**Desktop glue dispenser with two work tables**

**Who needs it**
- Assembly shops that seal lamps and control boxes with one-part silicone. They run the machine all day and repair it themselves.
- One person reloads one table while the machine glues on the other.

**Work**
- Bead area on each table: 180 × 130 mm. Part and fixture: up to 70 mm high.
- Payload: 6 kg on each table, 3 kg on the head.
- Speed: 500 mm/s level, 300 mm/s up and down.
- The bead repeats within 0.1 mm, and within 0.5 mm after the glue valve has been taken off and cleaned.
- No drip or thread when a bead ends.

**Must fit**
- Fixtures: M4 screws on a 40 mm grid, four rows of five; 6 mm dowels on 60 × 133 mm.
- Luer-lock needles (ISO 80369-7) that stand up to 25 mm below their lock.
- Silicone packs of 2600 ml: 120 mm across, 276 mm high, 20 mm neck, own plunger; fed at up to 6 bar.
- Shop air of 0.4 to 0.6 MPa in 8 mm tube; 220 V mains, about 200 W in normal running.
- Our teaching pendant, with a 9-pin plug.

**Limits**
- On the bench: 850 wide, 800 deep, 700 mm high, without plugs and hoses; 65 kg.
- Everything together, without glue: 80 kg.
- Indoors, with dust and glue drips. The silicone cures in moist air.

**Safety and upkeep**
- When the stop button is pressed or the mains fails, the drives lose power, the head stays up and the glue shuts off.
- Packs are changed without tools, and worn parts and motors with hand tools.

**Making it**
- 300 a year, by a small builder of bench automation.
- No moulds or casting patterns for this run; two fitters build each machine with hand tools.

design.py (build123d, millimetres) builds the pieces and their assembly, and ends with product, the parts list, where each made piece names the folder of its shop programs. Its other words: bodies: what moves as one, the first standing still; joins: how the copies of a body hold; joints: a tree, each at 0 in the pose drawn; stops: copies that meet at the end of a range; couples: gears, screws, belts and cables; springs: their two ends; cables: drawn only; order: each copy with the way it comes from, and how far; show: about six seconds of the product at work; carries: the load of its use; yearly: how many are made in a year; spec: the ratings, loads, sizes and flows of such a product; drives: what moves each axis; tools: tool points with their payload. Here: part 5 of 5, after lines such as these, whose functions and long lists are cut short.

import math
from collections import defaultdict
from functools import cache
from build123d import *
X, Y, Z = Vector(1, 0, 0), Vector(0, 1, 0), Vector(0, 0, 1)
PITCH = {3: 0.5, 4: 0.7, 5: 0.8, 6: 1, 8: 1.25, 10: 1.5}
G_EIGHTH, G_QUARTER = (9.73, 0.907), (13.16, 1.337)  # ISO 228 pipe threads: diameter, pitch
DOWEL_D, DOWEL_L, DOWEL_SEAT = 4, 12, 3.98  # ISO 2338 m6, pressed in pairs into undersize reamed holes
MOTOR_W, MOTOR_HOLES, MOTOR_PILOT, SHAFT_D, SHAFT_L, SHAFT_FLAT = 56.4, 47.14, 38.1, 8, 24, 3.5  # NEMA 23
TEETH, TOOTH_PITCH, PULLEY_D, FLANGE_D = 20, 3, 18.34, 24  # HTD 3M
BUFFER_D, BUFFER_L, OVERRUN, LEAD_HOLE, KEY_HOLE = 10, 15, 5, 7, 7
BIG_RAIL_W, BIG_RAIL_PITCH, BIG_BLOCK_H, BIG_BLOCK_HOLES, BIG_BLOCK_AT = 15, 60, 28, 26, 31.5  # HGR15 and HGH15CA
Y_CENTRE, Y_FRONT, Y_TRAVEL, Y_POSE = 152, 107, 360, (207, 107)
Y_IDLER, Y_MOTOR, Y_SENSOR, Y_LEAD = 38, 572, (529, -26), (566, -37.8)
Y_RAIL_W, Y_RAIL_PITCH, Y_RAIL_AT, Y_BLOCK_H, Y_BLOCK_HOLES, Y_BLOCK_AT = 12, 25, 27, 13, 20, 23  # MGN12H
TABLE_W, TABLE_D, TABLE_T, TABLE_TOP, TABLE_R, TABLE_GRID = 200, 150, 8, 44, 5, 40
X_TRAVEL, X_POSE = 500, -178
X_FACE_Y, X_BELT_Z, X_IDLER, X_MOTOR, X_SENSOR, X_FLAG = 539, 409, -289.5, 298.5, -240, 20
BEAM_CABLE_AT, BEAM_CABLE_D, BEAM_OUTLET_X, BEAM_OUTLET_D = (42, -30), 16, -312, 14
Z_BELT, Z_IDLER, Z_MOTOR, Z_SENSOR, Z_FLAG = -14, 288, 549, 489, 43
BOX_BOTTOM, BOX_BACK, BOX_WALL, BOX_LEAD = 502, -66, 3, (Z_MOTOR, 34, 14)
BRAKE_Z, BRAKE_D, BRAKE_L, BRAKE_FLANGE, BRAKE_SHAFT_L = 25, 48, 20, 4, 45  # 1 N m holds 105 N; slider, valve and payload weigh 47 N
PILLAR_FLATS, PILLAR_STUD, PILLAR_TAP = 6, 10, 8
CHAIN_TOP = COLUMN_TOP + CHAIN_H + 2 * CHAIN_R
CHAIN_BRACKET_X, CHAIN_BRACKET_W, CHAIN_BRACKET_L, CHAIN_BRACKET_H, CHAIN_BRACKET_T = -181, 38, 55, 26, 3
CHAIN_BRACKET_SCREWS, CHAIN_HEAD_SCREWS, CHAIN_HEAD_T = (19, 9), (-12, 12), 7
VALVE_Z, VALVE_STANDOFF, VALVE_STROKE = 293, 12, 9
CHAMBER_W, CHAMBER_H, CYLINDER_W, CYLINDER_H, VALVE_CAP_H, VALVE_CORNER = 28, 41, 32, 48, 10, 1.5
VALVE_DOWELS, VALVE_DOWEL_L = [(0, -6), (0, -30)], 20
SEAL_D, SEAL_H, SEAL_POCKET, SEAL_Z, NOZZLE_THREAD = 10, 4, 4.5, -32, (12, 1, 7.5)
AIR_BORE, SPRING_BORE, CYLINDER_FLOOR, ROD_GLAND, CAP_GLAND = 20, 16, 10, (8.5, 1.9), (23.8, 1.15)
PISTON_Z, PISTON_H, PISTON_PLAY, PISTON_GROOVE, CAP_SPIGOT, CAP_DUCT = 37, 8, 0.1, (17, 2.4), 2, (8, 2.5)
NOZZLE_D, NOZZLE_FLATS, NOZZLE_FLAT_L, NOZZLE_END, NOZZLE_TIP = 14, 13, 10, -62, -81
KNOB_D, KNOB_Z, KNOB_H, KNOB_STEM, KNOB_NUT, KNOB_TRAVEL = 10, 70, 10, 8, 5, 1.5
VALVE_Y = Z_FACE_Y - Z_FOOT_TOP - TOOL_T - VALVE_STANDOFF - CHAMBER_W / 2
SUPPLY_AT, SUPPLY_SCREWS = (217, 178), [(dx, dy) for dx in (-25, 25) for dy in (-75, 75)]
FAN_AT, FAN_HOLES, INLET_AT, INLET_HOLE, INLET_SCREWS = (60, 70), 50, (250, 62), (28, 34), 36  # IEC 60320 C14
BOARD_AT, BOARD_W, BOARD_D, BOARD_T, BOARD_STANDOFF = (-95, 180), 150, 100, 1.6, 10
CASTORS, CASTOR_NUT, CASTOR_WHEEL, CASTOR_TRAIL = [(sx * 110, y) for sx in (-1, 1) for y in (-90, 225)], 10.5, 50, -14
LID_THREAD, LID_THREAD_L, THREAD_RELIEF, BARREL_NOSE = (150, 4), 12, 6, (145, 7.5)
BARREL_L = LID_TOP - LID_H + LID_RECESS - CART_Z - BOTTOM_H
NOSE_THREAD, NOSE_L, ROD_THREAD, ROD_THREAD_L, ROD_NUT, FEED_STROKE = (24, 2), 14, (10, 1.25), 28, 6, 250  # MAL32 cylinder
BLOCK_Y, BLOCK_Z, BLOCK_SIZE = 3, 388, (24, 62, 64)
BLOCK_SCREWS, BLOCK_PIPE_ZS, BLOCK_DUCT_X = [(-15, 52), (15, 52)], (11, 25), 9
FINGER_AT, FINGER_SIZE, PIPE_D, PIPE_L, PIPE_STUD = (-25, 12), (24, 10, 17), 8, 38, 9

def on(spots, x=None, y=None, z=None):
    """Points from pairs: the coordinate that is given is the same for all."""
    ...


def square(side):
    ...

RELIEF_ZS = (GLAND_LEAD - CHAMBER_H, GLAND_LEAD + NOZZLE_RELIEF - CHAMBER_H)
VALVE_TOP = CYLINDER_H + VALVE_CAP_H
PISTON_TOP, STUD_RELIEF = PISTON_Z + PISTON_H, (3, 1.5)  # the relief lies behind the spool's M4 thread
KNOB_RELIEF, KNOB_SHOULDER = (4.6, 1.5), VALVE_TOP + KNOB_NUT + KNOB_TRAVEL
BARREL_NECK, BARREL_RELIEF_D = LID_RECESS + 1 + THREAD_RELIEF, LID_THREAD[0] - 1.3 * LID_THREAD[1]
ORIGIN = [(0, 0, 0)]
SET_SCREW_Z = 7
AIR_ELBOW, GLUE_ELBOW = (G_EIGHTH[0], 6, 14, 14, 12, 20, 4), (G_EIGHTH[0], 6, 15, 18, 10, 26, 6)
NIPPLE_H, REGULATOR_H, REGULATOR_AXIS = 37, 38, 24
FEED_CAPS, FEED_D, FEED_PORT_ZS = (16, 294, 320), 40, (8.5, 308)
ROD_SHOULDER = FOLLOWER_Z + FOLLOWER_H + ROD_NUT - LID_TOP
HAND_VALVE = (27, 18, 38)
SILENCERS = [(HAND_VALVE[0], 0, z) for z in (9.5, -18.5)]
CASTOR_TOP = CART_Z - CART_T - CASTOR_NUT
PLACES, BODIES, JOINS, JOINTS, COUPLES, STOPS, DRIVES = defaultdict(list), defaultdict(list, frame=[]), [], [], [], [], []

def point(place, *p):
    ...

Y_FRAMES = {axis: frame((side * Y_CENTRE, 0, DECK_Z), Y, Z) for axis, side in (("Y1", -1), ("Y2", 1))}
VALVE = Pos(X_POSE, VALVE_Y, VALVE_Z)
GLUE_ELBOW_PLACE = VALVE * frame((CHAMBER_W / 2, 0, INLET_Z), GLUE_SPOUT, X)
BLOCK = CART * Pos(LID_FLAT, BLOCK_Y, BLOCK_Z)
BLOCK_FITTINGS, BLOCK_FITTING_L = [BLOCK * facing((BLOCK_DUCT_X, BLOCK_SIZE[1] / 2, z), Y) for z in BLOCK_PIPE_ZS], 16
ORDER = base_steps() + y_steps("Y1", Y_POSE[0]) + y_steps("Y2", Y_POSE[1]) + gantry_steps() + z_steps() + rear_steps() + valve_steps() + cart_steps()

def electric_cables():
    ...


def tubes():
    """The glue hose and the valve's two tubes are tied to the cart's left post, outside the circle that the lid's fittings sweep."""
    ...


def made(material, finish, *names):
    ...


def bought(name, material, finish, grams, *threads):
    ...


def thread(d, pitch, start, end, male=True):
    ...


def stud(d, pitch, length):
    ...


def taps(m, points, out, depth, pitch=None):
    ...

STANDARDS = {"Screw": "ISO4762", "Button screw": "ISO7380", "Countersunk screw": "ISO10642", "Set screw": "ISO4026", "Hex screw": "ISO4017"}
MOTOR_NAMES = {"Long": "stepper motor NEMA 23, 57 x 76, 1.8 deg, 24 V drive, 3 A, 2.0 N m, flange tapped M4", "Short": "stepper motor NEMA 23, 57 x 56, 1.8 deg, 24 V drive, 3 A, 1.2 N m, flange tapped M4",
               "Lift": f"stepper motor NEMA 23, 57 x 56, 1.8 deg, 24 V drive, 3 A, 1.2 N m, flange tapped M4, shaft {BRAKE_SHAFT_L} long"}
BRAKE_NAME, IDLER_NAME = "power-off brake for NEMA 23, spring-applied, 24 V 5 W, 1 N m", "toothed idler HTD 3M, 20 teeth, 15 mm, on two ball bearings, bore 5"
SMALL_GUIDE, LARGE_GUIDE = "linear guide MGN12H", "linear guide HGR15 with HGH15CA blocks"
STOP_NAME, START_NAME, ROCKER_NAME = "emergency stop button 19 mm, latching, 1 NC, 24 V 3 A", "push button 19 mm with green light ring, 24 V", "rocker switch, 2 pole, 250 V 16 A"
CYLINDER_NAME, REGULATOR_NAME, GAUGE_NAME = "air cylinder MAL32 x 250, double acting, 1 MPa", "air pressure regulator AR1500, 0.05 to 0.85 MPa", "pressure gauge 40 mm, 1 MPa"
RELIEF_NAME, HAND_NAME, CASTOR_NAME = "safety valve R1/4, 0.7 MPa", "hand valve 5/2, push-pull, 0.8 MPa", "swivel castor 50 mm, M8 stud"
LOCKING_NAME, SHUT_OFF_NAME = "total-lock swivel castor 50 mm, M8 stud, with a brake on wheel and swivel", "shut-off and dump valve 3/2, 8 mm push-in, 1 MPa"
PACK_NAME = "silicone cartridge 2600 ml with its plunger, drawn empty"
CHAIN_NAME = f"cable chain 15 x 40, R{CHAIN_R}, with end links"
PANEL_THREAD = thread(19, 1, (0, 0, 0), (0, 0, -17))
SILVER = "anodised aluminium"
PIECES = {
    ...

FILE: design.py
    **made("stainless steel 303", "stainless steel", "Glue chamber", "Valve piston", "Valve spool", "Nozzle", "Stroke screw"),
    **made("alloy steel 42CrMo4", "blackened steel", "Idler pin"),
    **made("phosphor bronze", "bronze", "Seal bush"),
    **made("acetal (POM)", "white plastic", "Lid grip", "Follower", "Pack retainer"),
    **made("FR4", "green", "Controller board"),
    **{name: {"bought": f"{STANDARDS[kind]} {size}", "finish": "nickel"} for name in PLACES for kind, _, size in [name.rpartition(" ")] if kind in STANDARDS},
    "Dowel": {"bought": f"ISO2338 {DOWEL_D}x{DOWEL_L}"}, "Long dowel": {"bought": f"ISO2338 {DOWEL_D}x{VALVE_DOWEL_L}"},
    "E-clip": {"bought": "DIN6799 4"}, "Nut M4": {"bought": "ISO4032 M4"}, "Grip stud": {"bought": "ROD M6x20"},
    "Clinch nut": {"bought": "CLINCH M4"}, "Standoff": {"bought": f"STANDOFF M3x{BOARD_STANDOFF}"}, "Earth stud": {"bought": "STUD M4x12"},
    "Idler": bought(IDLER_NAME, "aluminium", "aluminium", 14), "Idler hub": bought(IDLER_NAME, "steel", "steel", 2.6),
    **{name: {"bought": f"ORING {size}", "material": "rubber NBR"} for name, size in (("Rod O-ring", "6x1.5"), ("Piston O-ring", "17x1.8"), ("Cap O-ring", "20x1.5"),
       ("Nozzle O-ring", "9.5x1.5"), ("Socket O-ring", "20x2"), ("Cylinder O-ring", "25x2"), ("Lid O-ring", "145x2.65"))},
    **{f"{kind} motor": bought(MOTOR_NAMES[kind], "steel", "black paint", grams, *taps(4, on(square(MOTOR_HOLES), z=0), Z, 5)) for kind, grams in (("Long", 760), ("Short", 500), ("Lift", 500))},
    **{f"{kind} rotor": bought(MOTOR_NAMES[kind], "steel", "steel", grams) for kind, grams in (("Long", 290), ("Short", 200), ("Lift", 208))},
    "Brake": bought(BRAKE_NAME, "steel", "zinc steel", 220), "Brake disc": bought(BRAKE_NAME, "steel", "steel", 30),
    "Brake pillar": bought(f"hexagon pillar M4 x {BRAKE_Z}, male and female", "steel", "zinc steel", 6, stud(4, PITCH[4], PILLAR_STUD), *taps(4, [(0, 0, BRAKE_Z)], Z, PILLAR_TAP)),
    "Pulley": bought("timing pulley HTD 3M, 20 teeth, 15 mm, bore 8", "aluminium", "aluminium", 10, *taps(3, [(PULLEY_D / 2, 0, SET_SCREW_Z)], X, 5.1)),
    **{f"{axis} belt": bought(f"timing belt HTD {length:.0f}-3M-15, corded", "rubber", "black rubber", round(length * 0.03))
       for axis, centres in (("X", X_MOTOR - X_IDLER), ("Y", Y_MOTOR - Y_IDLER), ("Z", Z_MOTOR - Z_IDLER)) for length in [2 * centres + TEETH * TOOTH_PITCH]},
    "Y rail": bought(SMALL_GUIDE, "steel", "steel", 308), "Small block": bought(SMALL_GUIDE, "steel", "steel", 54, *taps(3, on(square(Y_BLOCK_HOLES), z=Y_BLOCK_H), Z, 3.5)),
    "X rail": bought(LARGE_GUIDE, "steel", "steel", 945), "Z rail": bought(LARGE_GUIDE, "steel", "steel", 360),
    "Large block": bought(LARGE_GUIDE, "steel", "steel", 180, *taps(4, on(square(BIG_BLOCK_HOLES), z=BIG_BLOCK_H), Z, 5)),
    "Buffer": bought("polyurethane buffer 10 x 15, 90 Shore A, M4 stud", "TPU", "black rubber", 2, stud(4, 0.7, 6)),  # 150 N/mm: a loaded table at full speed and pull stops in 5 mm
    "Foot": bought("rubber foot 30 x 20, M8 stud", "rubber", "black rubber", 22, stud(8, 1.25, 14)),
    "Home sensor": bought("slotted photo sensor, 24 V 15 mA, NPN", "PBT", "black plastic", 2),
    "Cable chain": bought(CHAIN_NAME, "PA6-GF30", "black plastic", 370),
    "Chain head": bought(CHAIN_NAME, "PA6-GF30", "black plastic", 16, *taps(3, [(CHAIN_BRACKET_X, y, CHAIN_TOP) for y in CHAIN_HEAD_SCREWS], Z, CHAIN_HEAD_T)),
    "Start button": bought(START_NAME, "stainless steel", "stainless steel", 24, PANEL_THREAD), "Light ring": bought(START_NAME, "PC", "#3fd45a plastic", 0.1),
    "Push button": bought("push button 19 mm, 1 NO, 24 V", "stainless steel", "stainless steel", 24, PANEL_THREAD),
    "Stop switch": bought(STOP_NAME, "PA6", "chrome", 22, PANEL_THREAD), "Stop head": bought(STOP_NAME, "PC", "#c0141e plastic", 7),
    "Panel nut": bought("panel nut M19 x 1", "brass", "chrome", 3, thread(19, 1, (0, 0, 0), (0, 0, 3), False)),
    "Rocker switch": bought(ROCKER_NAME, "PA6", "black plastic", 13), "Rocker": bought(ROCKER_NAME, "PC", "#d81414 plastic", 1),
    "Pendant socket": bought("D-sub 9 socket", "PBT", "blackened steel", 6),
    "Mains inlet": bought("mains inlet IEC C14 with fuse T3.15 A and line filter, 250 V", "PA6", "black plastic", 60),
    "Power supply": bought("power supply 220 V to 24 V, 14.6 A, 350 W, enclosed", "aluminium", "aluminium", 760, *taps(4, on(SUPPLY_SCREWS, z=0), -Z, 5)),
    "Stepper driver": bought("stepper driver DM542, 20 to 50 V, 4.2 A peak", "aluminium", "black paint", 280),
    "Stop relay": bought("power relay, 24 V coil 1.9 W, two contacts 30 A", "PA6", "black plastic", 55),
    "Terminal block": bought("terminal block 2 x 6, 24 V 25 A, with a 4 A fuse for each driver", "PA6", "black plastic", 45),
    "Solenoid valve": bought("solenoid valve 5/2 on its sub-base, 24 V 3 W, 0.15 to 0.8 MPa", "aluminium", "aluminium", 170),
    "Fan": bought("fan 60 x 15, 24 V 2 W", "PBT", "black plastic", 35, *taps(4, on(square(FAN_HOLES), z=0), -Z, 15)),
    **{f"{place} grommet": bought(f"cable grommet for a {size} mm hole", "rubber EPDM", "black rubber", grams)
       for place, size, grams in (("Bed", LEAD_HOLE, 0.3), ("Web", LEAD_HOLE, 0.3), ("Beam", BEAM_OUTLET_D, 0.8), ("Box", BOX_LEAD[2], 0.6))},
    "Toothed washer": bought("toothed lock washer DIN 6798 A4.3", "spring steel", "zinc steel", 0.15),
    "Earth tag": bought("crimp ring terminal M4", "copper", "tin", 1),
    "Lip seal": bought("U-cup rod seal 6 x 10 x 4, polyurethane", "TPU", "white plastic", 0.16),
    "Sealing nut": bought("sealing lock nut M6", "stainless steel", "stainless steel", 2.2, thread(6, 1, (0, 0, 0), (0, 0, KNOB_NUT), False)),
    "Luer lock": bought("male Luer-lock adapter R1/8, ISO 80369-7", "stainless steel", "stainless steel", 11, stud(*G_EIGHTH, 6)),
    "Air fitting": bought("push-in fitting M5, 4 mm tube", "brass", "chrome", 5, stud(5, 0.8, 4)),
    "Glue elbow": bought("hose elbow R1/8, 10 mm barb", "acetal", "white plastic", 6, stud(*G_EIGHTH, 6)),
    "Hose end": bought("glue hose 14 x 10, PE-lined against moisture, its end on the barb", "TPU", "white plastic", 1.6),
    "Hose clip": bought("worm-drive hose clip 10 to 16", "stainless steel", "stainless steel", 7),
    "Hose nipple": bought("hose nipple R1/4, 10 mm barb, with ferrule", "stainless steel", "stainless steel", 25, stud(*G_QUARTER, 10)),
    "Weld nut": bought("high weld nut M8", "mild steel S235", "#e6e0d2 paint", 10, thread(8, 1.25, (0, 0, 0), (0, 0, CASTOR_NUT), False)),
    "Castor fork": bought(CASTOR_NAME, "steel", "zinc steel", 55), "Locking castor fork": bought(LOCKING_NAME, "steel", "zinc steel", 70),
    **{f"{kind} stem": bought(name, "steel", "zinc steel", 27, thread(8, 1.25, (0, 0, CASTOR_TOP), (0, 0, CASTOR_TOP + CASTOR_NUT - 0.5)))
       for kind, name in (("Castor", CASTOR_NAME), ("Locking castor", LOCKING_NAME))},
    "Castor wheel": bought(CASTOR_NAME, "PA6", "black plastic", 40), "Locking castor wheel": bought(LOCKING_NAME, "PA6", "black plastic", 40),
    "Shut-off valve": bought(SHUT_OFF_NAME, "PBT", "black plastic", 24), "Shut-off knob": bought(SHUT_OFF_NAME, "PBT", "#1f5fbf plastic", 3),
    "Cable tie": bought("cable tie 4.8 x 160", "PA6", "white plastic", 1),
    "Air manifold": bought("push-in reducing cross, two 8 mm and two 6 mm tubes", "PBT", "white plastic", 18),
    "Air elbow": bought("push-in elbow R1/8, 6 mm tube", "PBT", "white plastic", 10, stud(*G_EIGHTH, 6)),
    "Block fitting": bought("push-in fitting M5, 6 mm tube", "brass", "chrome", 9, stud(5, 0.8, 4)),
    "Port plug": bought("sealing plug M5", "PA6", "black plastic", 0.6, stud(5, 0.8, 5)),
    "Air pipe": bought("standpipe 8 mm, M8 with thread sealant", "stainless steel", "stainless steel", 15, stud(PIPE_D, PITCH[PIPE_D], PIPE_STUD)),
    "Hand valve": bought(HAND_NAME, "aluminium", "#ddd5bd paint", 60, *taps(G_EIGHTH[0], [(HAND_VALVE[0], 0, -4.5)], X, 7, G_EIGHTH[1]), *taps(5, SILENCERS, X, 5)),
    "Hand valve knob": bought(HAND_NAME, "PA6", "black plastic", 10), "Hand valve nut": bought(HAND_NAME, "brass", "chrome", 2),
    "Silencer": bought("flat silencer M5, sintered", "brass", "brass", 2, stud(5, 0.8, 4)),
    "Regulator nipple": bought("long nipple R1/4 to R1/8", "brass", "brass", 45, stud(*G_QUARTER, 9), thread(*G_EIGHTH, (0, 0, NIPPLE_H), (0, 0, NIPPLE_H + 6))),
    "Regulator": bought(REGULATOR_NAME, "zinc", "#a09468 paint", 130, *[t for p, out in (((0, 0, 0), -Z), ((0, 0, REGULATOR_H), Z), ((0, -18, REGULATOR_AXIS), -Y)) for t in taps(G_EIGHTH[0], [p], out, 7, G_EIGHTH[1])]),
    "Regulator knob": bought(REGULATOR_NAME, "PA6", "black plastic", 60),
    "Gauge": bought(GAUGE_NAME, "steel", "black paint", 50, stud(*G_EIGHTH, 6)), "Gauge bezel": bought(GAUGE_NAME, "aluminium", "chrome", 5),
    "Gauge dial": bought(GAUGE_NAME, "aluminium", "white paint", 3), "Gauge glass": bought(GAUGE_NAME, "acrylic", "clear", 3),
    "Relief valve": bought(RELIEF_NAME, "brass", "brass", 14, stud(*G_QUARTER, 9)), "Relief cap": bought(RELIEF_NAME, "aluminium", "#d81414 paint", 9),
    "Vent cock": bought("vent cock R1/4 with silencer", "brass", "brass", 70, stud(*G_QUARTER, 9)),
    "Feed cylinder": bought(CYLINDER_NAME, "aluminium", SILVER, 330),
    "Feed cylinder nose": bought(CYLINDER_NAME, "aluminium", "black paint", 55, stud(*NOSE_THREAD, NOSE_L), *taps(G_EIGHTH[0], [(0, 17, FEED_PORT_ZS[0])], Y, 7, G_EIGHTH[1])),
    "Feed cylinder tail": bought(CYLINDER_NAME, "aluminium", "black paint", 90, *taps(G_EIGHTH[0], [(17, 0, FEED_PORT_ZS[1])], X, 7, G_EIGHTH[1])),
    "Feed rod": bought(CYLINDER_NAME, "steel", "chrome", 330, thread(*ROD_THREAD, (0, 0, ROD_SHOULDER), (0, 0, ROD_SHOULDER - ROD_THREAD_L))),
    "Rod nut": bought("rod nut M10 x 1.25", "steel", "zinc steel", 8, thread(*ROD_THREAD, (0, 0, 0), (0, 0, ROD_NUT), False)),
    "Silicone pack": bought(PACK_NAME, "HDPE", "white plastic", 210), "Pack plunger": bought(PACK_NAME, "HDPE", "white plastic", 45),
}

# Threads by which two made pieces screw together
for name, threads in {
    "Valve spool": [thread(4, 0.7, (0, 0, PISTON_Z + STUD_RELIEF[1]), (0, 0, PISTON_TOP))], "Valve piston": taps(4, [(0, 0, PISTON_TOP)], Z, PISTON_H),
    "Stroke screw": [thread(6, 1, (0, 0, PISTON_TOP), (0, 0, KNOB_SHOULDER - KNOB_RELIEF[1]))], "Valve cap": taps(6, [(0, 0, VALVE_TOP)], Z, VALVE_CAP_H + CAP_SPIGOT),
    "Nozzle": [thread(*NOZZLE_THREAD[:2], (0, 0, RELIEF_ZS[1]), (0, 0, NOZZLE_THREAD[2] - CHAMBER_H))],
    "Glue chamber": taps(NOZZLE_THREAD[0], [(0, 0, -CHAMBER_H)], -Z, NOZZLE_THREAD[2], NOZZLE_THREAD[1]),
    "Tank barrel": [thread(*LID_THREAD, (0, 0, BARREL_L - BARREL_NECK + THREAD_RELIEF), (0, 0, BARREL_L - BARREL_NOSE[1]))],
    "Tank lid": taps(LID_THREAD[0], ORIGIN, -Z, LID_THREAD_L, LID_THREAD[1])}.items():
    PIECES[name]["threads"] = threads


def bead(axis, x, y):
    """Brings a table under the nozzle, lays a rectangle of glue, lifts, and sends the table back."""
    home = {"Y1": Y_FRONT - Y_POSE[0], "Y2": Y_FRONT - Y_POSE[1]}[axis]
    return [{"move": {"X": x - 60, axis: y - 40, "Z": 40}, "seconds": 0.8}, {"move": {"Z": -36}, "seconds": 0.3}, {"move": {"valve": VALVE_STROKE}, "seconds": 0.1},
            *[{"move": move, "seconds": 0.35} for move in ({"X": x + 60}, {axis: y + 40}, {"X": x - 60}, {axis: y - 40})],
            {"move": {"valve": 0}, "seconds": 0.1}, {"move": {"Z": 40}, "seconds": 0.3}, {"move": {axis: home}, "seconds": 0.6}]


NOZZLE_AT = point(VALVE, 0, 0, NOZZLE_TIP)
product = {
    "name": "Twin-table desktop glue dispenser",
    "yearly": 300,
    "pieces": PIECES,
    "bodies": dict(BODIES),
    "joins": JOINS,
    "joints": sorted(JOINTS, key=lambda joint: ["frame", "X", "Z", "cart", "swivel", "lid"].index(joint["on"].split()[0])),
    "stops": STOPS,
    "couples": COUPLES,
    "drives": DRIVES,
    "tools": [{"on": "Luer lock-1", "at": NOZZLE_AT, "payload_kg": 3},
              *[{"on": f"Table-{k}", "at": point(Y_FRAMES[f"Y{k}"], Y_POSE[k - 1], 0, TABLE_TOP), "payload_kg": 6} for k in (1, 2)]],
    "springs": [{"copy": "Valve spring-1", "from": ["Z slider", point(VALVE, 0, 0, CYLINDER_FLOOR)], "to": ["spool", point(VALVE, 0, 0, PISTON_Z)]}],
    # 220 V, 1.7 A at 200 W: inlet with fuse and filter -> rocker (both poles) -> power supply.
    # Earth: inlet -> its own stud on the rear panel; a second stud -> stud on the tray -> power supply; a third -> screw on the front cross member -> screw on the console.
    # The cross members are bare, and side members, deck, columns and beam are masked where they are bolted, so all are bonded.
    # 24 V, 14.6 A from the power supply -> controller (1 A, fused there), which makes 5 V for the drivers' inputs and 3.3 V for its logic.
    # 24 V switched, 8 A at most: power supply -> stop relay's contacts -> fused terminal block -> four drivers (2 A each, 0.75 mm2).
    # Each motor (3 A a phase, 4 x 0.5 mm2) hangs on its driver (4.2 A); each driver takes step, direction and enable from the controller.
    # Y leads stay in the base; the X motor's lead climbs the right column; the X sensor's and the three Z leads (motor, sensor, brake) climb the left one, Z on through the chain.
    # Four home sensors (15 mA each), two start buttons with their lights, reset and purge go to the controller's optocouplers.
    # The stop button's closed contact feeds the stop relay's coil (80 mA), the solenoid valve (125 mA) and the Z brake (210 mA, 2 x 0.25 mm2), each through its own switch
    # on the controller: it cuts the drivers, shuts the glue valve and lets the brake close, as a power cut does.
    # The fan (85 mA) and the pendant's RS232 socket hang on the controller. X and Y lie level and have no brakes; no motor has an encoder.
    # On the controller, the drive, brake, stop relay and solenoid valve leads have keyed plugs that fit only their own sockets.
    # Of the others, only leads of one pin-out have plugs of the same series and pin count.
    # Without current the solenoid valve feeds the glue valve's lower port, which shuts it.
    # Air, 0.4 to 0.6 MPa: shut-off and dump valve -> cross on the cart -> solenoid valve -> glue valve; -> regulator -> tank; -> hand valve -> air block -> feed cylinder.
    "cables": electric_cables() + tubes(),
    "order": ORDER,
    "show": bead("Y1", -Y_CENTRE - X_POSE, VALVE_Y - Y_POSE[0]) + bead("Y2", Y_CENTRE - X_POSE, VALVE_Y - Y_POSE[1]),
    "carries": [{"on": ["Table-1"], "newtons": 60}, {"on": ["Table-2"], "newtons": 60}, {"on": ["Tool plate-1"], "newtons": 30}],
    "spec": {"grams": 72000, "volts": 220, "watts": 200, "loads": [{"in": "Tank barrel-1", "bar": 6}],
             "flows": [{"of": "silicone glue", "bar": 6, "in": point(GLUE_ELBOW_PLACE, GLUE_ELBOW[5] - 2, 0, GLUE_ELBOW[3]), "out": point(VALVE, 0, 0, NOZZLE_TIP + 2),
                        "open": {"valve": VALVE_STROKE}, "shut": {"valve": 0}, "bore": 1.2},
                       *[{"of": "air", "bar": 6, "in": point(BLOCK, BLOCK_SIZE[0] + PIPE_L - 12, 0, z), "out": point(fitting, 0, 0, BLOCK_FITTING_L - 2), "bore": 2}
                         for z, fitting in zip(BLOCK_PIPE_ZS, BLOCK_FITTINGS)]]},
}
